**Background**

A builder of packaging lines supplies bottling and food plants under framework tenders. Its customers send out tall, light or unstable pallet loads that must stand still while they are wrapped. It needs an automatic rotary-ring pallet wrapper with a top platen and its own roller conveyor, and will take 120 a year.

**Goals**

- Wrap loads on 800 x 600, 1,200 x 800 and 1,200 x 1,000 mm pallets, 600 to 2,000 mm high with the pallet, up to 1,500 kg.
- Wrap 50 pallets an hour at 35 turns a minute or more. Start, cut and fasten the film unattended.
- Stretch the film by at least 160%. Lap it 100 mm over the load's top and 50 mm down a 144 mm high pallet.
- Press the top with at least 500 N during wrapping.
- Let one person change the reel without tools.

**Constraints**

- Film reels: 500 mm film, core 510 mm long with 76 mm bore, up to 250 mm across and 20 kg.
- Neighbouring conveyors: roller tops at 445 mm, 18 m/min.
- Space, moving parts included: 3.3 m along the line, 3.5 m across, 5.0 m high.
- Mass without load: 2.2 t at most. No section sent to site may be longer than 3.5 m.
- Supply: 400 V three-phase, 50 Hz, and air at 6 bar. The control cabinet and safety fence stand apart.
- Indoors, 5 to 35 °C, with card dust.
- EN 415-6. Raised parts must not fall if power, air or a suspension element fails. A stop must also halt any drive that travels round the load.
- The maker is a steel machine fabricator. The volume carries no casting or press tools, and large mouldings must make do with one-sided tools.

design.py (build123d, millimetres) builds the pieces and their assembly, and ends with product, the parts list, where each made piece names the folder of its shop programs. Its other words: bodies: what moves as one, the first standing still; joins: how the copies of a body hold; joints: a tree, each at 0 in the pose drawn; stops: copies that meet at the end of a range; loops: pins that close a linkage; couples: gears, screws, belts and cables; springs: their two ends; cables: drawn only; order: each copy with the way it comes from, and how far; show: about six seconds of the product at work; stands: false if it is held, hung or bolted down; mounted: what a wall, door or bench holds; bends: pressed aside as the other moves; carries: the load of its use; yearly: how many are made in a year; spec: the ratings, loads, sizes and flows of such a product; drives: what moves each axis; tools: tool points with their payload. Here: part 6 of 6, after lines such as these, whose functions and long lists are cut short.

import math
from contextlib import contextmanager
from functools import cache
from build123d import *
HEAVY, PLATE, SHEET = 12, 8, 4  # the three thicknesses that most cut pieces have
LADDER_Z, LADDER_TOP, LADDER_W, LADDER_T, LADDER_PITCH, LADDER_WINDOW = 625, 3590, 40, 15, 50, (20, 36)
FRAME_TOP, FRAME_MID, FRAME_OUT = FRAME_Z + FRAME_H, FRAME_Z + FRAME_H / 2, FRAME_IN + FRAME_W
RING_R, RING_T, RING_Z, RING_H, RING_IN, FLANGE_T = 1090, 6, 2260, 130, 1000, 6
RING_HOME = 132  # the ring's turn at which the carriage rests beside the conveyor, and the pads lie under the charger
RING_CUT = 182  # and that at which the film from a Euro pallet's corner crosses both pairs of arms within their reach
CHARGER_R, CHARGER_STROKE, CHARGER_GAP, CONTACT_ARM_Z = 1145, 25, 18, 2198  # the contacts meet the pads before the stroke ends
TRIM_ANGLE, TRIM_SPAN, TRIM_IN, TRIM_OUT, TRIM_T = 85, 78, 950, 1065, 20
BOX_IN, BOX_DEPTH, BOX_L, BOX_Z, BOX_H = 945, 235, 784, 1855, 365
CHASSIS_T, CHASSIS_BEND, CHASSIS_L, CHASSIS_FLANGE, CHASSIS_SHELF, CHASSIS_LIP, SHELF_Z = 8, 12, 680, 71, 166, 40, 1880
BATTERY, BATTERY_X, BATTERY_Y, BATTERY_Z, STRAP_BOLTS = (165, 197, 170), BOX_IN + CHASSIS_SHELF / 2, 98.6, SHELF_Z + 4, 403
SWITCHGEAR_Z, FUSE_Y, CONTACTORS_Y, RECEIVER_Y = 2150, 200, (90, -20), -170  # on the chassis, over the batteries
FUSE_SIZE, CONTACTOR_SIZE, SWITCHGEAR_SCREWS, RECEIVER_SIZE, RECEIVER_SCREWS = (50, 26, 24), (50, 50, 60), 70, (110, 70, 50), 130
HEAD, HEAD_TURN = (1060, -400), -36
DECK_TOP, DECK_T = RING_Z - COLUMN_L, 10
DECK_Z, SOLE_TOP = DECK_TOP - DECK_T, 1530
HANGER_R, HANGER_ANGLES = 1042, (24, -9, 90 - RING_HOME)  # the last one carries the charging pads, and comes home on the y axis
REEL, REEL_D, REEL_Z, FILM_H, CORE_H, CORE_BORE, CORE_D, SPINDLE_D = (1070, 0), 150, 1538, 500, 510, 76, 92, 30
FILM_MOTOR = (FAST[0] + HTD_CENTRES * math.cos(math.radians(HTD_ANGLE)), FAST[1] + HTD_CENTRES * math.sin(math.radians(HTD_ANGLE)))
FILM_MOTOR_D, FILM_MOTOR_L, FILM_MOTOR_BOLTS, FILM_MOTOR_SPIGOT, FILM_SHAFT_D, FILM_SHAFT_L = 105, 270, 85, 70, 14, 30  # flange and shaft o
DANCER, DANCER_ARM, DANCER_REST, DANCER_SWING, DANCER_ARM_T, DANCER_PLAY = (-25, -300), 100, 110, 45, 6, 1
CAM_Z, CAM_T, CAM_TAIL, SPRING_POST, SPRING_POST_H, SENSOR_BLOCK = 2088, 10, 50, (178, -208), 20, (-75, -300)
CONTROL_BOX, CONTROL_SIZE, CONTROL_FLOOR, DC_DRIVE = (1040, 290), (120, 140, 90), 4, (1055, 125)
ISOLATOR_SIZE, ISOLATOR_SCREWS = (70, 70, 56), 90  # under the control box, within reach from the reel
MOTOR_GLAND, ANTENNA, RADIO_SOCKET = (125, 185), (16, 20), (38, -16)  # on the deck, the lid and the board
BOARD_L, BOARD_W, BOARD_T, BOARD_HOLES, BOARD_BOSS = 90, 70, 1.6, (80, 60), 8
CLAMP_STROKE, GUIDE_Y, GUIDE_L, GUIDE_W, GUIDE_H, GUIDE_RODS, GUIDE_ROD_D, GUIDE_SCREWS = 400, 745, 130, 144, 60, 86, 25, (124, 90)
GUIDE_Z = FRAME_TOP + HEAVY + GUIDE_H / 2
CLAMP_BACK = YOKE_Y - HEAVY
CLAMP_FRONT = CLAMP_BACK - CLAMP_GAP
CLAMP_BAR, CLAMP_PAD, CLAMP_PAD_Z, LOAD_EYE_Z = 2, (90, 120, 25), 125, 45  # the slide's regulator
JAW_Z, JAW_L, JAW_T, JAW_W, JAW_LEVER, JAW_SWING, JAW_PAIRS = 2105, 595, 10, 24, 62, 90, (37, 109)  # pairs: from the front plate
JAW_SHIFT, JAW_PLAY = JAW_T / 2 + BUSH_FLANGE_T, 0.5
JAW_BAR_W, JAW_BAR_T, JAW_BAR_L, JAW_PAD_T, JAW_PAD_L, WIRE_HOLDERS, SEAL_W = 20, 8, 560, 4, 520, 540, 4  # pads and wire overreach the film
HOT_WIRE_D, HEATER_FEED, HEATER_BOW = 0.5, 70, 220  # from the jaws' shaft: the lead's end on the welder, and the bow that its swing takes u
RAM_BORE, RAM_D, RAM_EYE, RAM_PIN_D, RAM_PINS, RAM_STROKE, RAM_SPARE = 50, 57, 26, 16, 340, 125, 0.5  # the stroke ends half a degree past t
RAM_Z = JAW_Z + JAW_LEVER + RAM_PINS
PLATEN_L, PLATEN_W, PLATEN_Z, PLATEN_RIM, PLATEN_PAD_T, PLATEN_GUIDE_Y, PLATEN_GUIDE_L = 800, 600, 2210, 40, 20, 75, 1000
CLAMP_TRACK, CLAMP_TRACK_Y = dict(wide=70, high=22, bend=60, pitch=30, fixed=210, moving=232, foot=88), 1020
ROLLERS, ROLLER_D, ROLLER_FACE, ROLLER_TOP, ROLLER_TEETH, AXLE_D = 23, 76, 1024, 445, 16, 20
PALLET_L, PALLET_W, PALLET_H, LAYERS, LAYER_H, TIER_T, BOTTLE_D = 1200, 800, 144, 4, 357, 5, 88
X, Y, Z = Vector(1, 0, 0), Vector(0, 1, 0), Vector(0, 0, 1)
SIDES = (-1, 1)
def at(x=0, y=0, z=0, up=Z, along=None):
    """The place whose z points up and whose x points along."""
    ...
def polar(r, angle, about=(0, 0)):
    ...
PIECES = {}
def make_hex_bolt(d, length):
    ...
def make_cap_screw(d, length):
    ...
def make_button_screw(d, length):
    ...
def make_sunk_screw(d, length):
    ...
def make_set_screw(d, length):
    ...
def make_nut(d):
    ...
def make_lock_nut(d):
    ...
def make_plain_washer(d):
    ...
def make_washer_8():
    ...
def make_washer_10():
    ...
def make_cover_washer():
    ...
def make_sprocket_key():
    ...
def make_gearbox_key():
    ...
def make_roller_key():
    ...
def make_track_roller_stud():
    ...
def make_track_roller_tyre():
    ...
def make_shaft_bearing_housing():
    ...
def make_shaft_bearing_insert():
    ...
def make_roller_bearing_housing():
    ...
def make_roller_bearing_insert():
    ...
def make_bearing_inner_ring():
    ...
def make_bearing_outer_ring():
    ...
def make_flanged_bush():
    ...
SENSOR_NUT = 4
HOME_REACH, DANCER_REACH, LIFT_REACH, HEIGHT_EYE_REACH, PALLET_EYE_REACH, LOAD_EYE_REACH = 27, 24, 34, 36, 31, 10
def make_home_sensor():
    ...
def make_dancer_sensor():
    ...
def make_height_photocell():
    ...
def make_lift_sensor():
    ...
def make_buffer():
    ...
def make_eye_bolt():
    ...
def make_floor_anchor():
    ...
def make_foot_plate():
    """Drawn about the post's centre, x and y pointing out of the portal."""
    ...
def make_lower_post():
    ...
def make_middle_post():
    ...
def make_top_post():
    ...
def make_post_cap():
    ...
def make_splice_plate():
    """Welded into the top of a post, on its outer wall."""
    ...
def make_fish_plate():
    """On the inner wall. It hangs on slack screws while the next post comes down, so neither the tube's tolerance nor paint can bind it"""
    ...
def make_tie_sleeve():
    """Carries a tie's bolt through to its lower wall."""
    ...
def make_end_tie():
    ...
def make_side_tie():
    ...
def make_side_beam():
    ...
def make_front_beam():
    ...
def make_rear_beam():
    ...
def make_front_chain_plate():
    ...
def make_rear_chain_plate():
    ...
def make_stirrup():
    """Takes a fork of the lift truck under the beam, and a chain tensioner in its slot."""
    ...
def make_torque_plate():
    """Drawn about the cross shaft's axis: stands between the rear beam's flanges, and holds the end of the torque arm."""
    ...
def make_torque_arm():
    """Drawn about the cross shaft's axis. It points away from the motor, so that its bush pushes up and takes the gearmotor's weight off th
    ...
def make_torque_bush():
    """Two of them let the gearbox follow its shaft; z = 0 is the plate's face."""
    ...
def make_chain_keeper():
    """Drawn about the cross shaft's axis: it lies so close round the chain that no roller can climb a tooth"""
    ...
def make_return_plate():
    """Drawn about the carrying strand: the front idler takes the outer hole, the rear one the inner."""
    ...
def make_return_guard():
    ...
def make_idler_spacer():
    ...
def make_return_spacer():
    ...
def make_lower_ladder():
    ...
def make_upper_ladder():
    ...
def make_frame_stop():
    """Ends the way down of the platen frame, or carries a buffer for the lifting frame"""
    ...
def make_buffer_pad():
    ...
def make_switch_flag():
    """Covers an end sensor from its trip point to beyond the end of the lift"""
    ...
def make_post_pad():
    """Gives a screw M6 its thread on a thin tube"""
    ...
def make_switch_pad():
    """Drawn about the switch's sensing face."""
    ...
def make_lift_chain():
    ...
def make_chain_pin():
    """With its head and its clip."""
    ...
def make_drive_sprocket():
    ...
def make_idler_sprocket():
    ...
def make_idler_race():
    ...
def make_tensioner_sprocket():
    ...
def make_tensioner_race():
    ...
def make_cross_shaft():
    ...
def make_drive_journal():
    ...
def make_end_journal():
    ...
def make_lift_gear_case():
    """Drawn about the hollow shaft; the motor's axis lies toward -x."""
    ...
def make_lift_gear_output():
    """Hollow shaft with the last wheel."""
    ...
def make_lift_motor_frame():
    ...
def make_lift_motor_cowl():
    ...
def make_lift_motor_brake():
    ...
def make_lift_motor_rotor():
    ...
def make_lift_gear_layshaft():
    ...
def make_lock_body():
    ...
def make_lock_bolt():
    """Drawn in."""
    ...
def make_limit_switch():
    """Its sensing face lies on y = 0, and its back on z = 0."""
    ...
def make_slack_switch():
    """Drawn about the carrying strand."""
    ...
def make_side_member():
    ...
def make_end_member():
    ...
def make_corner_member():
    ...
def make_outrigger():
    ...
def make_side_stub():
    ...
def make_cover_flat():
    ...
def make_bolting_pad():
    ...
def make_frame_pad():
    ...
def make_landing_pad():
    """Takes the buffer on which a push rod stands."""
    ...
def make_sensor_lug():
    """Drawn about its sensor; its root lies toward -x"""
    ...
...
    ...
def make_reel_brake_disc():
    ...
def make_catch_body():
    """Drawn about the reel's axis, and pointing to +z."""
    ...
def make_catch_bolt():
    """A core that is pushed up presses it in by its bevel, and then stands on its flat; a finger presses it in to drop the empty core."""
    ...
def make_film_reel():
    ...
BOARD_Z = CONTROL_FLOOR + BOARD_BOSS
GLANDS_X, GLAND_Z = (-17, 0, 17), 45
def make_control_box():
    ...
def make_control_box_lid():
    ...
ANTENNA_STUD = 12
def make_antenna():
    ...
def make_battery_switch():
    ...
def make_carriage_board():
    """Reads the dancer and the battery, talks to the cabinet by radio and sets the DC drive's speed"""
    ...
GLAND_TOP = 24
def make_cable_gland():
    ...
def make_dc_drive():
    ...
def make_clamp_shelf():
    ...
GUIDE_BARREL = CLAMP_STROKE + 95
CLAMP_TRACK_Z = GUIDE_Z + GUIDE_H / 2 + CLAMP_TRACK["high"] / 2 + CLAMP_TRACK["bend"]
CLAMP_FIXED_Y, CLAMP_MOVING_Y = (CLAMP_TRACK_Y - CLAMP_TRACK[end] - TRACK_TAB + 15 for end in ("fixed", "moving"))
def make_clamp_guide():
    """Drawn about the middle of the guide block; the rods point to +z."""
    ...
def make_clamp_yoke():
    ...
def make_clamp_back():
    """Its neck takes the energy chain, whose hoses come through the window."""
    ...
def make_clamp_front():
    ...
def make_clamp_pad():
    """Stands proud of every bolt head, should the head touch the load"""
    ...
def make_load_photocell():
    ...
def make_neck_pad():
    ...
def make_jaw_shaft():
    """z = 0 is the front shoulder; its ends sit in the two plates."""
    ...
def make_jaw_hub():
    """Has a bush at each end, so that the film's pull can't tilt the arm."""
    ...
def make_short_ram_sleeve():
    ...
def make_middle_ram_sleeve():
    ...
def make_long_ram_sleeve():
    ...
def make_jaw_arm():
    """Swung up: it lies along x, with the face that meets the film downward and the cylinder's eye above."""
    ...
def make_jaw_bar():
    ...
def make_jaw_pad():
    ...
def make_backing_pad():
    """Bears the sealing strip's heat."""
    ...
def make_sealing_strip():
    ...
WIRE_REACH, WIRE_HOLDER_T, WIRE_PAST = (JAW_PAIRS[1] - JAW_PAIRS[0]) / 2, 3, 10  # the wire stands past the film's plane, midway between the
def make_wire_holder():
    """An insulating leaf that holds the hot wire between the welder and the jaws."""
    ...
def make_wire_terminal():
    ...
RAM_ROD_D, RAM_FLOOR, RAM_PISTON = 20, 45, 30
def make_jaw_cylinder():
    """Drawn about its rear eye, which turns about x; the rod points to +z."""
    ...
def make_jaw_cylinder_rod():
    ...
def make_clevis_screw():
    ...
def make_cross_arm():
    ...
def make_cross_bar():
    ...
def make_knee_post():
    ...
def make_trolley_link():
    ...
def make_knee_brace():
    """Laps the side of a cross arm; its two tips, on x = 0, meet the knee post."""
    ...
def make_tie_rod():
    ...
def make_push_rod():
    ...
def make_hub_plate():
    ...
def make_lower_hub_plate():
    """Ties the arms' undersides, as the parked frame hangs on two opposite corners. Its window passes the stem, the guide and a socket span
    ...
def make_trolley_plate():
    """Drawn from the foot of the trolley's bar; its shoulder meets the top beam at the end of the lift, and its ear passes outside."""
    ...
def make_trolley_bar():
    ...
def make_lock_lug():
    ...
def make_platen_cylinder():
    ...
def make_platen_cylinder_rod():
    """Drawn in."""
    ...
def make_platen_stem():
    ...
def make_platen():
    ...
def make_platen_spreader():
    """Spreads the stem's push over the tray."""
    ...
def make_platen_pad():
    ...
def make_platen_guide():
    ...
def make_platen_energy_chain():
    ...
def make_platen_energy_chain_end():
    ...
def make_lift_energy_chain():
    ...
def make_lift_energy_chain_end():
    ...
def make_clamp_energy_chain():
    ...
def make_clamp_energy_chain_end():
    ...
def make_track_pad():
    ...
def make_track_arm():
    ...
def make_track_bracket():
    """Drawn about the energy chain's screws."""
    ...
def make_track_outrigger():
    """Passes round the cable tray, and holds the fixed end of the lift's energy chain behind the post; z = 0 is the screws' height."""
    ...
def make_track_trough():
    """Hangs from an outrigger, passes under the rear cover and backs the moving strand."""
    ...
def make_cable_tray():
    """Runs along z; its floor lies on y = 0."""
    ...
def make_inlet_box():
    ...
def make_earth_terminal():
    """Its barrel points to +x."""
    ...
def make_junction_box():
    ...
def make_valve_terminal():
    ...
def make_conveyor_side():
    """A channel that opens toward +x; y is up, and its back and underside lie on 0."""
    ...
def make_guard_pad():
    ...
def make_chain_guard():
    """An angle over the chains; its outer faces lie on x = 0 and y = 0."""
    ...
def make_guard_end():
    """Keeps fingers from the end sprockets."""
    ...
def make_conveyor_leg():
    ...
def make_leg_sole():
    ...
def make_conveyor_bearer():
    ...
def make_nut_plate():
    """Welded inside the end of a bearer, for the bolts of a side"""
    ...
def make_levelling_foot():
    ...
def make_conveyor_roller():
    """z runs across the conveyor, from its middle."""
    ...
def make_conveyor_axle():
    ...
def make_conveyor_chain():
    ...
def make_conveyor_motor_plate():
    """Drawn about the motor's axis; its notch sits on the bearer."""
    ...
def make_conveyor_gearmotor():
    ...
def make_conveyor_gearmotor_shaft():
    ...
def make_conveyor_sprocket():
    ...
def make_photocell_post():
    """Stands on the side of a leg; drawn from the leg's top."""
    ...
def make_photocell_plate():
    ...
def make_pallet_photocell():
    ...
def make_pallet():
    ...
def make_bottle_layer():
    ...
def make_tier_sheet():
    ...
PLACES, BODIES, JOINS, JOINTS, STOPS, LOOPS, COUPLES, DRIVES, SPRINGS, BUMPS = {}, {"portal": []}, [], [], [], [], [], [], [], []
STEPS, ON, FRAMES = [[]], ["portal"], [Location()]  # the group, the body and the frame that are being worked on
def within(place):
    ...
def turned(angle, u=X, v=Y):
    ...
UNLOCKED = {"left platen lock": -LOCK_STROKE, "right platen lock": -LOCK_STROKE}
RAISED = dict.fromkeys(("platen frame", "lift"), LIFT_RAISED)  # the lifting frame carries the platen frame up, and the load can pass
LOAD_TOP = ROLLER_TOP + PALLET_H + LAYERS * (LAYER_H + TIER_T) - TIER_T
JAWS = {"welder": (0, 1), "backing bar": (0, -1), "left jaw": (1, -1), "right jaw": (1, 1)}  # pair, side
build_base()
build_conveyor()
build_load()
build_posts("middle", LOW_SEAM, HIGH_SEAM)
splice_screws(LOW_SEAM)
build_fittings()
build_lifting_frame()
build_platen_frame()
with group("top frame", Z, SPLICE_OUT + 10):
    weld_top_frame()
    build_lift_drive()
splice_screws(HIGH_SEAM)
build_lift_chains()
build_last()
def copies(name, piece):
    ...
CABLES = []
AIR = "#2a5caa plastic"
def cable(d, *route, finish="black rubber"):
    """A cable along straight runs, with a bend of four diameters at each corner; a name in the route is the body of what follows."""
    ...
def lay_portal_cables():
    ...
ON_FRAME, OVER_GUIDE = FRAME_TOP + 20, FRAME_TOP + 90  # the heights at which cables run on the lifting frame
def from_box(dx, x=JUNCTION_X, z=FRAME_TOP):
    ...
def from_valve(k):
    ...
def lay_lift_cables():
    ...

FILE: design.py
def lay_clamp_cables():
    """What goes to the head lies side by side in its energy chain, and comes out through the neck's window."""
    for k, y in ((2, GUIDE_Y + GUIDE_L + 20), (3, GUIDE_Y + GUIDE_L + GUIDE_BARREL - 20)):
        cable(8, *from_valve(k), (140, y, GUIDE_Z + 21), (27, y, GUIDE_Z + 21), finish=AIR)
    r = CLAMP_TRACK["bend"]

    def through(lane):
        entry, low = CLAMP_FIXED_Y - 22 + 0.8 * lane, CLAMP_TRACK_Z - r
        bend = [Vector(lane, CLAMP_TRACK_Y, CLAMP_TRACK_Z) + turned(angle, Y, Z) * r / math.cos(math.pi / 12) for angle in range(-75, 90, 30)]
        return [(170 - lane, entry, OVER_GUIDE + 10), (lane, entry, low + 4), (lane, entry + 70, low), (lane, CLAMP_TRACK_Y - 30, low), "clamp", *bend, (lane, CLAMP_BACK - 40, CLAMP_TRACK_Z + r - 6)]

    for k, (name, (pair, s)) in enumerate(JAWS.items()):  # a twin hose to each cylinder
        y, x, port = CLAMP_FRONT + JAW_PAIRS[pair] + s * JAW_SHIFT, s * (JAW_LEVER + 70), RAM_Z - RAM_FLOOR + 12
        cable(8, *from_valve(4 + k * 2 / 3), *through(s * (12 + 10 * pair)), (x, y, RAM_Z + 100), (x, y, port), f"{name} cylinder",
                (s * (JAW_LEVER + RAM_D / 2), y, port), finish=AIR)
    plug, z = CLAMP_FRONT - PLATE - SENSOR_NUT - LOAD_EYE_REACH + 62, JAW_Z + LOAD_EYE_Z
    cable(5, *from_box(0), (170, FRAME_OUT + 50, OVER_GUIDE), *through(-3), (0, plug + 40, RAM_Z + 100), (0, plug + 40, z), (0, plug, z))
    y = CLAMP_FRONT + JAW_PAIRS[0]
    posts = [Vector(JAW_L - JAW_BAR_L / 2 + s * WIRE_HOLDERS / 2, y + WIRE_REACH, JAW_Z + JAW_PAD_T + 4) for s in SIDES]
    feed = Vector(HEATER_FEED, y + WIRE_REACH, JAW_Z + 22)
    cable(6, *from_box(25), (160, FRAME_OUT + 50, OVER_GUIDE), *through(3), (120, feed.Y, RAM_Z + 100), (HEATER_BOW, feed.Y, JAW_Z + 130), "welder", feed,
            (feed.X, feed.Y, JAW_Z + 2.5), (feed.X, y + JAW_BAR_W / 2, JAW_Z + 2.5))  # strip and wire
    for p in posts:
        cable(2.5, "welder", feed, (p.X, p.Y, feed.Z), p)
    cable(HOT_WIRE_D, "welder", *[(p.X - s * 2.5, p.Y, JAW_Z - WIRE_PAST) for s, p in zip(SIDES, posts)], finish="steel")  # the hot wire: NiCr 80/20, 3 ohms, 8 A


UNDER_RING, RED = RING_Z - TRIM_T - 6, "#a01818 plastic"


def round_the_ring(angles, r):
    return [(*polar(r, angle), UNDER_RING) for angle in angles]


def lay_battery_cables():
    """From the plus pole through the fuse, both contactors and the battery switch to the DC drive, and back to the minus pole."""
    terminal = lambda y: (-BATTERY_X - TERMINALS[0][0], y, BATTERY_Z + TERMINAL_TOP)
    gear = lambda size, y, side: (-BOX_IN - size[2] / 2, y, SWITCHGEAR_Z + side * size[1] / 2)  # on a box's upper or lower face
    above = lambda p, z: (*p[:2], z)
    bridge = lambda a, b, z: ("ring", a, above(a, z), above(b, z), b)
    low, high, side = BATTERY_Z + TERMINAL_TOP + 26, SWITCHGEAR_Z + 48, CHASSIS_L / 2 + 15
    (inner, outer), (first, second) = (BATTERY_Y + y for _, y in TERMINALS), CONTACTORS_Y
    cable(8, *bridge(terminal(-inner), terminal(inner), low))
    cable(8, *bridge(terminal(outer), gear(FUSE_SIZE, FUSE_Y + 12, -1), low), finish=RED)
    cable(8, *bridge(gear(FUSE_SIZE, FUSE_Y - 12, 1), gear(CONTACTOR_SIZE, first + 12, 1), high), finish=RED)
    cable(8, *bridge(gear(CONTACTOR_SIZE, first - 12, 1), gear(CONTACTOR_SIZE, second + 12, 1), high), finish=RED)
    cable(3, *bridge(gear(FUSE_SIZE, FUSE_Y - 12, -1), gear(RECEIVER_SIZE, RECEIVER_Y + 30, -1), low + 8), finish=RED)
    cable(3, *bridge(terminal(-outer), gear(RECEIVER_SIZE, RECEIVER_Y - 30, -1), low))
    for y in CONTACTORS_Y:  # a contactor's coil and mirror contact
        cable(5, *bridge(gear(RECEIVER_SIZE, RECEIVER_Y + 45, -1), gear(CONTACTOR_SIZE, y, -1), low + 14), finish="grey rubber")
    drive = lambda s: (DC_DRIVE[0] - 52, DC_DRIVE[1] + s * 15, DECK_TOP + 25)
    switch = lambda s: (CONTROL_BOX[0] - ISOLATOR_SIZE[0] / 2, CONTROL_BOX[1] + s * 15, DECK_Z - ISOLATOR_SIZE[2] / 2)
    for start, z, r, end, finish in ((gear(CONTACTOR_SIZE, second - 12, 1), high + 6, 1000, [(918, 330, switch(1)[2]), switch(1)], RED),
            (terminal(-outer), low, 1012, [(950, drive(-1)[1], drive(-1)[2]), drive(-1)], "black rubber")):
        out = [start, above(start, z), (-r, start[1], z), (-r, side, z), (-920, side, z), (-900, side + 50, UNDER_RING - 15)]
        cable(8, "ring", *out, *round_the_ring(range(150, 25, -15), r), (r - 82, 330, UNDER_RING - 40), *end, finish=finish)
    cable(8, "ring", switch(-1), (938, 240, switch(-1)[2]), (938, 240, drive(1)[2]), (965, *drive(1)[1:]), drive(1), finish=RED)


def lay_carriage_cables():
    home, pads_z, charging = HANGER_ANGLES[-1], CONTACT_ARM_Z + PLATE + 6, (DC_DRIVE[0] - 30, DC_DRIVE[1] - 38, DECK_TOP + 22)
    on_arm = [turned(home) * r + turned(home + 90) * 28 + Z * pads_z for r in (CHARGER_R - 20, HANGER_R - 45)]
    cable(12, "ring", *on_arm, *round_the_ring(range(home + 10, 0, 10), RING_IN + 2), (charging[0], 40, UNDER_RING), (charging[0], 40, charging[2]), charging)
    glands = [(CONTROL_BOX[0] + x, CONTROL_BOX[1] - CONTROL_SIZE[1] / 2, DECK_TOP + GLAND_Z) for x in GLANDS_X]
    to_board = lambda g: [(g[0], g[1] + 32, DECK_TOP + BOARD_Z + 12), (g[0], g[1] + 32, g[2]), g]
    for g in glands[1:]:  # the board's supply, and the drive's speed and enable
        cable(5, "ring", *to_board(g), (g[0], DC_DRIVE[1] + 58, g[2]), (g[0], DC_DRIVE[1] + 58, DECK_TOP + 22), (g[0], DC_DRIVE[1] + 38, DECK_TOP + 22),
                finish="grey rubber")
    with within(Pos(*CONTROL_BOX, DECK_TOP)):
        socket, stud = (-RADIO_SOCKET[1], RADIO_SOCKET[0]), CONTROL_SIZE[2] + 6 - ANTENNA_STUD
        cable(1.8, "ring", (*ANTENNA, stud), (*ANTENNA, stud - 30), (*socket, BOARD_Z + 20), (*socket, BOARD_Z + BOARD_T + 1.3))
    head = at(*HEAD, 0, Z, turned(HEAD_TURN))
    there = lambda x, y, z: (head * Pos(x, y, z)).position
    plug = polar(93, 180 - math.degrees(math.asin(SENSOR_OFFSET / math.dist(DANCER, SENSOR_BLOCK))), DANCER)
    g = glands[0]
    cable(5, "ring", *to_board(g), (g[0], g[1] - 22, g[2]), (978, g[1] - 22, DECK_TOP + 5), (978, -90, DECK_TOP + 5), there(-130, -150, DECK_TOP + 5),
            there(plug[0] - 22, plug[1] + 11, CAM_Z + CAM_T / 2), there(*plug, CAM_Z + CAM_T / 2), finish="grey rubber")
    low, gland, z = FILM_MOTOR_Z - FILM_MOTOR_L + 35, there(*MOTOR_GLAND, DECK_TOP + GLAND_TOP + 55), DECK_TOP + 26
    cable(11, "ring", (DC_DRIVE[0] + 30, DC_DRIVE[1] - 38, z), (DC_DRIVE[0] + 30, 50, z), (1135, 20, z), (1150, -80, z), gland, there(*MOTOR_GLAND, low),
            there(FILM_MOTOR[0], FILM_MOTOR[1] + FILM_MOTOR_D / 2, low))


lay_portal_cables()
lay_lift_cables()
lay_clamp_cables()
lay_battery_cables()
lay_carriage_cables()


if __name__ == "__main__":
    assembly = Compound(children=[
        *copies("Washer 8", make_washer_8()),  # Washer 8
        *copies("Washer 10", make_washer_10()),  # Washer 10
        *copies("Cover washer", make_cover_washer()),  # Cover washer
        *copies("Sprocket key", make_sprocket_key()),  # Sprocket key
        *copies("Gearbox key", make_gearbox_key()),  # Gearbox key
        *copies("Roller key", make_roller_key()),  # Roller key
        *copies("Track roller stud", make_track_roller_stud()),  # Track roller stud
        *copies("Track roller tyre", make_track_roller_tyre()),  # Track roller tyre
        *copies("Shaft bearing housing", make_shaft_bearing_housing()),  # Shaft bearing housing
        *copies("Shaft bearing insert", make_shaft_bearing_insert()),  # Shaft bearing insert
        *copies("Roller bearing housing", make_roller_bearing_housing()),  # Roller bearing housing
        *copies("Roller bearing insert", make_roller_bearing_insert()),  # Roller bearing insert
        *copies("Bearing inner ring", make_bearing_inner_ring()),  # Bearing inner ring
        *copies("Bearing outer ring", make_bearing_outer_ring()),  # Bearing outer ring
        *copies("Flanged bush", make_flanged_bush()),  # Flanged bush
        *copies("Home sensor", make_home_sensor()),  # Home sensor
        *copies("Dancer sensor", make_dancer_sensor()),  # Dancer sensor
        *copies("Height photocell", make_height_photocell()),  # Height photocell
        *copies("Lift sensor", make_lift_sensor()),  # Lift sensor
        *copies("Buffer", make_buffer()),  # Buffer
        *copies("Eye bolt", make_eye_bolt()),  # Eye bolt
        *copies("Floor anchor", make_floor_anchor()),  # Floor anchor
        *copies("Foot plate", make_foot_plate()),  # Foot plate
        *copies("Lower post", make_lower_post()),  # Lower post
        *copies("Middle post", make_middle_post()),  # Middle post
        *copies("Top post", make_top_post()),  # Top post
        *copies("Post cap", make_post_cap()),  # Post cap
        *copies("Splice plate", make_splice_plate()),  # Splice plate
        *copies("Fish plate", make_fish_plate()),  # Fish plate
        *copies("Tie sleeve", make_tie_sleeve()),  # Tie sleeve
        *copies("End tie", make_end_tie()),  # End tie
        *copies("Side tie", make_side_tie()),  # Side tie
        *copies("Side beam", make_side_beam()),  # Side beam
        *copies("Front beam", make_front_beam()),  # Front beam
        *copies("Rear beam", make_rear_beam()),  # Rear beam
        *copies("Front chain plate", make_front_chain_plate()),  # Front chain plate
        *copies("Rear chain plate", make_rear_chain_plate()),  # Rear chain plate
        *copies("Stirrup", make_stirrup()),  # Stirrup
        *copies("Torque plate", make_torque_plate()),  # Torque plate
        *copies("Torque arm", make_torque_arm()),  # Torque arm
        *copies("Torque bush", make_torque_bush()),  # Torque bush
        *copies("Chain keeper", make_chain_keeper()),  # Chain keeper
        *copies("Return plate", make_return_plate()),  # Return plate
        *copies("Return guard", make_return_guard()),  # Return guard
        *copies("Idler spacer", make_idler_spacer()),  # Idler spacer
        *copies("Return spacer", make_return_spacer()),  # Return spacer
        *copies("Lower ladder", make_lower_ladder()),  # Lower ladder
        *copies("Upper ladder", make_upper_ladder()),  # Upper ladder
        *copies("Frame stop", make_frame_stop()),  # Frame stop
        *copies("Buffer pad", make_buffer_pad()),  # Buffer pad
        *copies("Switch flag", make_switch_flag()),  # Switch flag
        *copies("Post pad", make_post_pad()),  # Post pad
        *copies("Switch pad", make_switch_pad()),  # Switch pad
        *copies("Lift chain", make_lift_chain()),  # Lift chain
        *copies("Chain pin", make_chain_pin()),  # Chain pin
        *copies("Drive sprocket", make_drive_sprocket()),  # Drive sprocket
        *copies("Idler sprocket", make_idler_sprocket()),  # Idler sprocket

        *copies("Idler race", make_idler_race()),  # Idler race
        *copies("Tensioner sprocket", make_tensioner_sprocket()),  # Tensioner sprocket
        *copies("Tensioner race", make_tensioner_race()),  # Tensioner race
        *copies("Cross shaft", make_cross_shaft()),  # Cross shaft
        *copies("Drive journal", make_drive_journal()),  # Drive journal
        *copies("End journal", make_end_journal()),  # End journal
        *copies("Lift gear case", make_lift_gear_case()),  # Lift gear case
        *copies("Lift gear output", make_lift_gear_output()),  # Lift gear output
        *copies("Lift motor frame", make_lift_motor_frame()),  # Lift motor frame
        *copies("Lift motor cowl", make_lift_motor_cowl()),  # Lift motor cowl
        *copies("Lift motor brake", make_lift_motor_brake()),  # Lift motor brake
        *copies("Lift motor rotor", make_lift_motor_rotor()),  # Lift motor rotor
        *copies("Lift gear layshaft", make_lift_gear_layshaft()),  # Lift gear layshaft
        *copies("Lock body", make_lock_body()),  # Lock body
        *copies("Lock bolt", make_lock_bolt()),  # Lock bolt
        *copies("Limit switch", make_limit_switch()),  # Limit switch
        *copies("Slack switch", make_slack_switch()),  # Slack switch
        *copies("Side member", make_side_member()),  # Side member
        *copies("End member", make_end_member()),  # End member
        *copies("Corner member", make_corner_member()),  # Corner member
        *copies("Outrigger", make_outrigger()),  # Outrigger
        *copies("Side stub", make_side_stub()),  # Side stub
        *copies("Cover flat", make_cover_flat()),  # Cover flat
        *copies("Bolting pad", make_bolting_pad()),  # Bolting pad
        *copies("Frame pad", make_frame_pad()),  # Frame pad
        *copies("Landing pad", make_landing_pad()),  # Landing pad
        *copies("Sensor lug", make_sensor_lug()),  # Sensor lug
        *copies("Lock plate", make_lock_plate()),  # Lock plate
        *copies("Roller bar", make_roller_bar()),  # Roller bar
        *copies("Bar foot", make_bar_foot()),  # Bar foot
        *copies("Anchor plate", make_anchor_plate()),  # Anchor plate
        *copies("Chain anchor", make_chain_anchor()),  # Chain anchor
        *copies("Take up block", make_take_up_block()),  # Take up block
        *copies("Column", make_column()),  # Column
        *copies("End cover", make_end_cover()),  # End cover
        *copies("Side cover", make_side_cover()),  # Side cover
        *copies("Ring band", make_ring_band()),  # Ring band
        *copies("Ring flange", make_ring_flange()),  # Ring flange
        *copies("Trim weight", make_trim_weight()),  # Trim weight
        *copies("Hanger pad", make_hanger_pad()),  # Hanger pad
        *copies("Home flag", make_home_flag()),  # Home flag
        *copies("Station plate", make_station_plate()),  # Station plate
        *copies("Station foot", make_station_foot()),  # Station foot
        *copies("Motor plate", make_motor_plate()),  # Motor plate
        *copies("Ring gear case", make_ring_gear_case()),  # Ring gear case
        *copies("Ring gear output", make_ring_gear_output()),  # Ring gear output
        *copies("Ring motor frame", make_ring_motor_frame()),  # Ring motor frame
        *copies("Ring motor cowl", make_ring_motor_cowl()),  # Ring motor cowl
        *copies("Ring motor brake", make_ring_motor_brake()),  # Ring motor brake
        *copies("Ring motor rotor", make_ring_motor_rotor()),  # Ring motor rotor
        *copies("Ring pulley", make_ring_pulley()),  # Ring pulley
        *copies("Ring belt", make_ring_belt()),  # Ring belt
        *copies("Contact arm", make_contact_arm()),  # Contact arm
        *copies("Charger plate", make_charger_plate()),  # Charger plate
        *copies("Charger body", make_charger_body()),  # Charger body
        *copies("Charger contacts", make_charger_contacts()),  # Charger contacts
        *copies("Charging pads", make_charging_pads()),  # Charging pads
        *copies("Battery chassis", make_battery_chassis()),  # Battery chassis
        *copies("Ballast", make_ballast()),  # Ballast
        *copies("Battery", make_battery()),  # Battery
        *copies("Battery mat", make_battery_mat()),  # Battery mat
        *copies("Battery fuse", make_battery_fuse()),  # Battery fuse
        *copies("Contactor", make_contactor()),  # Contactor
        *copies("Stop receiver", make_stop_receiver()),  # Stop receiver
        *copies("Battery strap", make_battery_strap()),  # Battery strap
        *copies("Cover stay", make_cover_stay()),  # Cover stay
        *copies("Battery cover", make_battery_cover()),  # Battery cover
        *copies("Carriage deck", make_carriage_deck()),  # Carriage deck
        *copies("Carriage sole", make_carriage_sole()),  # Carriage sole
        *copies("Carriage tie", make_carriage_tie()),  # Carriage tie
        *copies("Stretch core", make_stretch_core()),  # Stretch core
        *copies("Stretch sleeve", make_stretch_sleeve()),  # Stretch sleeve
        *copies("Stretch journal", make_stretch_journal()),  # Stretch journal
        *copies("Stretch plug", make_stretch_plug()),  # Stretch plug
        *copies("Idle plug", make_idle_plug()),  # Idle plug
        *copies("Idle tube", make_idle_tube()),  # Idle tube
        *copies("Dancer tube", make_dancer_tube()),  # Dancer tube
        *copies("Roller pin", make_roller_pin()),  # Roller pin
        *copies("Stretch pinion", make_stretch_pinion()),  # Stretch pinion
        *copies("Stretch gear", make_stretch_gear()),  # Stretch gear
        *copies("Gear hub", make_gear_hub()),  # Gear hub
        *copies("Roller pulley", make_roller_pulley()),  # Roller pulley
        *copies("Motor pulley", make_motor_pulley()),  # Motor pulley
        *copies("Timing belt", make_timing_belt()),  # Timing belt
        *copies("Film motor", make_film_motor()),  # Film motor
        *copies("Film motor rotor", make_film_motor_rotor()),  # Film motor rotor
        *copies("Film motor plate", make_film_motor_plate()),  # Film motor plate
        *copies("Motor stand", make_motor_stand()),  # Motor stand
        *copies("Gear hood", make_gear_hood()),  # Gear hood
        *copies("Hood end", make_hood_end()),  # Hood end
        *copies("Cross pin", make_cross_pin()),  # Cross pin
        *copies("Dowel pin", make_dowel_pin()),  # Dowel pin
        *copies("Dancer rod", make_dancer_rod()),  # Dancer rod
        *copies("Dancer arm", make_dancer_arm()),  # Dancer arm
        *copies("Dancer cam", make_dancer_cam()),  # Dancer cam
        *copies("Spring post", make_spring_post()),  # Spring post
        *copies("Dancer spring", make_dancer_spring()),  # Dancer spring
        *copies("Reel brake spring", make_reel_brake_spring()),  # Reel brake spring
        *copies("Sensor block", make_sensor_block()),  # Sensor block
        *copies("Reel spindle", make_reel_spindle()),  # Reel spindle
        *copies("Spindle flange", make_spindle_flange()),  # Spindle flange
        *copies("Spindle pin", make_spindle_pin()),  # Spindle pin
        *copies("Reel mandrel", make_reel_mandrel()),  # Reel mandrel
        *copies("Reel cone", make_reel_cone()),  # Reel cone
        *copies("Reel bush", make_reel_bush()),  # Reel bush
        *copies("Reel brake disc", make_reel_brake_disc()),  # Reel brake disc
        *copies("Catch body", make_catch_body()),  # Catch body
        *copies("Catch bolt", make_catch_bolt()),  # Catch bolt
        *copies("Film reel", make_film_reel()),  # Film reel
        *copies("Control box", make_control_box()),  # Control box
        *copies("Control box lid", make_control_box_lid()),  # Control box lid
        *copies("Antenna", make_antenna()),  # Antenna
        *copies("Battery switch", make_battery_switch()),  # Battery switch
        *copies("Carriage board", make_carriage_board()),  # Carriage board
        *copies("Cable gland", make_cable_gland()),  # Cable gland
        *copies("DC drive", make_dc_drive()),  # DC drive
        *copies("Clamp shelf", make_clamp_shelf()),  # Clamp shelf
        *copies("Clamp guide", make_clamp_guide()),  # Clamp guide
        *copies("Clamp yoke", make_clamp_yoke()),  # Clamp yoke
        *copies("Clamp back", make_clamp_back()),  # Clamp back
        *copies("Clamp front", make_clamp_front()),  # Clamp front
        *copies("Clamp pad", make_clamp_pad()),  # Clamp pad
        *copies("Load photocell", make_load_photocell()),  # Load photocell
        *copies("Neck pad", make_neck_pad()),  # Neck pad
        *copies("Jaw shaft", make_jaw_shaft()),  # Jaw shaft
        *copies("Jaw hub", make_jaw_hub()),  # Jaw hub
        *copies("Short ram sleeve", make_short_ram_sleeve()),  # Short ram sleeve
        *copies("Middle ram sleeve", make_middle_ram_sleeve()),  # Middle ram sleeve
        *copies("Long ram sleeve", make_long_ram_sleeve()),  # Long ram sleeve
        *copies("Jaw arm", make_jaw_arm()),  # Jaw arm
        *copies("Jaw bar", make_jaw_bar()),  # Jaw bar
        *copies("Jaw pad", make_jaw_pad()),  # Jaw pad
        *copies("Backing pad", make_backing_pad()),  # Backing pad
        *copies("Sealing strip", make_sealing_strip()),  # Sealing strip
        *copies("Wire holder", make_wire_holder()),  # Wire holder
        *copies("Wire terminal", make_wire_terminal()),  # Wire terminal
        *copies("Jaw cylinder", make_jaw_cylinder()),  # Jaw cylinder
        *copies("Jaw cylinder rod", make_jaw_cylinder_rod()),  # Jaw cylinder rod
        *copies("Clevis screw", make_clevis_screw()),  # Clevis screw
        *copies("Cross arm", make_cross_arm()),  # Cross arm
        *copies("Cross bar", make_cross_bar()),  # Cross bar
        *copies("Knee post", make_knee_post()),  # Knee post
        *copies("Trolley link", make_trolley_link()),  # Trolley link
        *copies("Knee brace", make_knee_brace()),  # Knee brace
        *copies("Tie rod", make_tie_rod()),  # Tie rod
        *copies("Push rod", make_push_rod()),  # Push rod
        *copies("Hub plate", make_hub_plate()),  # Hub plate
        *copies("Lower hub plate", make_lower_hub_plate()),  # Lower hub plate
        *copies("Trolley plate", make_trolley_plate()),  # Trolley plate
        *copies("Trolley bar", make_trolley_bar()),  # Trolley bar
        *copies("Lock lug", make_lock_lug()),  # Lock lug
        *copies("Platen cylinder", make_platen_cylinder()),  # Platen cylinder
        *copies("Platen cylinder rod", make_platen_cylinder_rod()),  # Platen cylinder rod
        *copies("Platen stem", make_platen_stem()),  # Platen stem
        *copies("Platen", make_platen()),  # Platen
        *copies("Platen spreader", make_platen_spreader()),  # Platen spreader
        *copies("Platen pad", make_platen_pad()),  # Platen pad
        *copies("Platen guide", make_platen_guide()),  # Platen guide
        *copies("Platen energy chain", make_platen_energy_chain()),  # Platen energy chain
        *copies("Platen energy chain end", make_platen_energy_chain_end()),  # Platen energy chain end
        *copies("Lift energy chain", make_lift_energy_chain()),  # Lift energy chain
        *copies("Lift energy chain end", make_lift_energy_chain_end()),  # Lift energy chain end
        *copies("Clamp energy chain", make_clamp_energy_chain()),  # Clamp energy chain
        *copies("Clamp energy chain end", make_clamp_energy_chain_end()),  # Clamp energy chain end
        *copies("Track pad", make_track_pad()),  # Track pad
        *copies("Track arm", make_track_arm()),  # Track arm
        *copies("Track bracket", make_track_bracket()),  # Track bracket
        *copies("Track outrigger", make_track_outrigger()),  # Track outrigger
        *copies("Track trough", make_track_trough()),  # Track trough
        *copies("Cable tray", make_cable_tray()),  # Cable tray
        *copies("Inlet box", make_inlet_box()),  # Inlet box
        *copies("Earth terminal", make_earth_terminal()),  # Earth terminal
        *copies("Junction box", make_junction_box()),  # Junction box
        *copies("Valve terminal", make_valve_terminal()),  # Valve terminal
        *copies("Conveyor side", make_conveyor_side()),  # Conveyor side
        *copies("Guard pad", make_guard_pad()),  # Guard pad
        *copies("Chain guard", make_chain_guard()),  # Chain guard
        *copies("Guard end", make_guard_end()),  # Guard end
        *copies("Conveyor leg", make_conveyor_leg()),  # Conveyor leg
        *copies("Leg sole", make_leg_sole()),  # Leg sole
        *copies("Conveyor bearer", make_conveyor_bearer()),  # Conveyor bearer
        *copies("Nut plate", make_nut_plate()),  # Nut plate
        *copies("Levelling foot", make_levelling_foot()),  # Levelling foot
        *copies("Conveyor roller", make_conveyor_roller()),  # Conveyor roller
        *copies("Conveyor axle", make_conveyor_axle()),  # Conveyor axle
        *copies("Conveyor chain", make_conveyor_chain()),  # Conveyor chain
        *copies("Conveyor motor plate", make_conveyor_motor_plate()),  # Conveyor motor plate
        *copies("Conveyor gearmotor", make_conveyor_gearmotor()),  # Conveyor gearmotor
        *copies("Conveyor gearmotor shaft", make_conveyor_gearmotor_shaft()),  # Conveyor gearmotor shaft
        *copies("Conveyor sprocket", make_conveyor_sprocket()),  # Conveyor sprocket
        *copies("Photocell post", make_photocell_post()),  # Photocell post
        *copies("Photocell plate", make_photocell_plate()),  # Photocell plate
        *copies("Pallet photocell", make_pallet_photocell()),  # Pallet photocell
        *copies("Pallet", make_pallet()),  # Pallet
        *copies("Bottle layer", make_bottle_layer()),  # Bottle layer
        *copies("Tier sheet", make_tier_sheet()),  # Tier sheet
        *copies("Button screw M5x10", make_button_screw(5, 10)),  # Button screw M5x10
        *copies("Button screw M6x10", make_button_screw(6, 10)),  # Button screw M6x10
        *copies("Button screw M6x12", make_button_screw(6, 12)),  # Button screw M6x12
        *copies("Button screw M6x16", make_button_screw(6, 16)),  # Button screw M6x16
        *copies("Button screw M10x16", make_button_screw(10, 16)),  # Button screw M10x16
        *copies("Cap screw M3x8", make_cap_screw(3, 8)),  # Cap screw M3x8
        *copies("Cap screw M4x16", make_cap_screw(4, 16)),  # Cap screw M4x16
        *copies("Cap screw M5x45", make_cap_screw(5, 45)),  # Cap screw M5x45
        *copies("Cap screw M5x50", make_cap_screw(5, 50)),  # Cap screw M5x50
        *copies("Cap screw M6x8", make_cap_screw(6, 8)),  # Cap screw M6x8
        *copies("Cap screw M6x10", make_cap_screw(6, 10)),  # Cap screw M6x10
        *copies("Cap screw M6x12", make_cap_screw(6, 12)),  # Cap screw M6x12
        *copies("Cap screw M6x20", make_cap_screw(6, 20)),  # Cap screw M6x20
        *copies("Cap screw M6x50", make_cap_screw(6, 50)),  # Cap screw M6x50
        *copies("Cap screw M8x25", make_cap_screw(8, 25)),  # Cap screw M8x25
        *copies("Cap screw M8x40", make_cap_screw(8, 40)),  # Cap screw M8x40
        *copies("Cap screw M8x70", make_cap_screw(8, 70)),  # Cap screw M8x70
        *copies("Cap screw M10x25", make_cap_screw(10, 25)),  # Cap screw M10x25
        *copies("Cap screw M16x190", make_cap_screw(16, 190)),  # Cap screw M16x190
        *copies("Hex bolt M6x20", make_hex_bolt(6, 20)),  # Hex bolt M6x20
        *copies("Hex bolt M8x12", make_hex_bolt(8, 12)),  # Hex bolt M8x12
        *copies("Hex bolt M8x20", make_hex_bolt(8, 20)),  # Hex bolt M8x20
        *copies("Hex bolt M8x30", make_hex_bolt(8, 30)),  # Hex bolt M8x30
        *copies("Hex bolt M8x35", make_hex_bolt(8, 35)),  # Hex bolt M8x35
        *copies("Hex bolt M8x200", make_hex_bolt(8, 200)),  # Hex bolt M8x200
        *copies("Hex bolt M10x20", make_hex_bolt(10, 20)),  # Hex bolt M10x20
        *copies("Hex bolt M10x25", make_hex_bolt(10, 25)),  # Hex bolt M10x25
        *copies("Hex bolt M10x60", make_hex_bolt(10, 60)),  # Hex bolt M10x60
        *copies("Hex bolt M12x30", make_hex_bolt(12, 30)),  # Hex bolt M12x30
        *copies("Hex bolt M14x30", make_hex_bolt(14, 30)),  # Hex bolt M14x30
        *copies("Hex bolt M12x50", make_hex_bolt(12, 50)),  # Hex bolt M12x50
        *copies("Hex bolt M12x220", make_hex_bolt(12, 220)),  # Hex bolt M12x220
        *copies("Hex bolt M16x90", make_hex_bolt(16, 90)),  # Hex bolt M16x90
        *copies("Hex bolt M16x110", make_hex_bolt(16, 110)),  # Hex bolt M16x110
        *copies("Lock nut M12", make_lock_nut(12)),  # Lock nut M12
        *copies("Lock nut M16", make_lock_nut(16)),  # Lock nut M16
        *copies("Nut M3", make_nut(3)),  # Nut M3
        *copies("Nut M12", make_nut(12)),  # Nut M12
        *copies("Nut M16", make_nut(16)),  # Nut M16
        *copies("Plain washer M8", make_plain_washer(8)),  # Plain washer M8
        *copies("Plain washer M12", make_plain_washer(12)),  # Plain washer M12
        *copies("Set screw M5x6", make_set_screw(5, 6)),  # Set screw M5x6
        *copies("Set screw M6x6", make_set_screw(6, 6)),  # Set screw M6x6
        *copies("Set screw M8x12", make_set_screw(8, 12)),  # Set screw M8x12
        *copies("Sunk screw M8x25", make_sunk_screw(8, 25)),  # Sunk screw M8x25
        *copies("Sunk screw M10x25", make_sunk_screw(10, 25)),  # Sunk screw M10x25
    ])
HOME, CUT, TOP_LAP = 720 + RING_HOME, 1080 + RING_CUT, 2 * LADDER_PITCH
CLAMP_IN = CLAMP_FRONT - PLATE - CLAMP_PAD[2] - PALLET_W / 2 - 7
LOCKED = dict.fromkeys(UNLOCKED, 0)
product = {
    "name": "Rotary-ring pallet wrapper",
    "yearly": 120,
    "pieces": PIECES,
    "bodies": BODIES,
    "joins": JOINS,
    "joints": JOINTS,
    "stops": STOPS,
    "loops": LOOPS,
    "couples": COUPLES,
    "springs": SPRINGS,
    "bends": BUMPS,
    "cables": CABLES,
    "drives": DRIVES,
    "tools": [{"on": "Reel spindle-1", "at": [*REEL, REEL_Z + CORE_H / 2], "payload_kg": 20}],
    "order": STEPS[0],
    "show": [
        {"move": UNLOCKED, "seconds": 0.15},
        {"move": {"platen frame": TOP_LAP, "lift": TOP_LAP}, "seconds": 0.3},
        {"move": LOCKED | {"platen": TOP_LAP + PLATEN_Z - PLATEN_PAD_T - LOAD_TOP - 1, "dancer": -22}, "seconds": 0.4},
        {"move": {"ring": 360, "stretch": -720, "reel": -360}, "seconds": 1},  # the film's edge lies 110 over the pressed load's top
        {"move": {"ring": 720, "lift": -1000, "stretch": -1440, "reel": -720}, "seconds": 1.2},
        {"move": {"ring": HOME, "lift": -300, "stretch": -1700, "reel": -850, "clamp": CLAMP_IN, "backing bar": JAW_SWING}, "seconds": 0.7},
        {"move": {"ring": CUT, "stretch": -2520, "reel": -1260}, "seconds": 1.1},  # the last turn lies over the bar, and its end runs taut under the arms
        {"move": dict.fromkeys(("left jaw", "right jaw", "welder"), JAW_SWING), "seconds": 0.3},  # they gather it; then the wire cuts, and the strip seals the tail
        {"move": {"ring": HOME + 360, "dancer": 0}, "seconds": 0.3},  # the carriage backs out of the load's way
        {"move": {"welder": 0, "charger": CHARGER_GAP, "platen": 0, "lift": TOP_LAP}, "seconds": 0.5},
        {"move": UNLOCKED, "seconds": 0.15},
        {"move": RAISED, "seconds": 0.8},  # draws the bar out of the wrap; the jaws keep the film's end for the next load
        {"move": {"clamp": 0, "conveyor": 3 * 360, "load": 3 * math.pi * ROLLER_D}, "seconds": 0.9}],
    "carries": [{"on": [f"Conveyor roller-{k}" for k in range(8, 17)], "newtons": 15000}],  # the heaviest pallet
    "stands": False,
    "mounted": [f"{name}-{k + 1}" for name in ("Foot plate", "Floor anchor", "Levelling foot") for k in range(len(PLACES[name]))],
    "spec": {"grams": 1960000, "volts": 400},
}
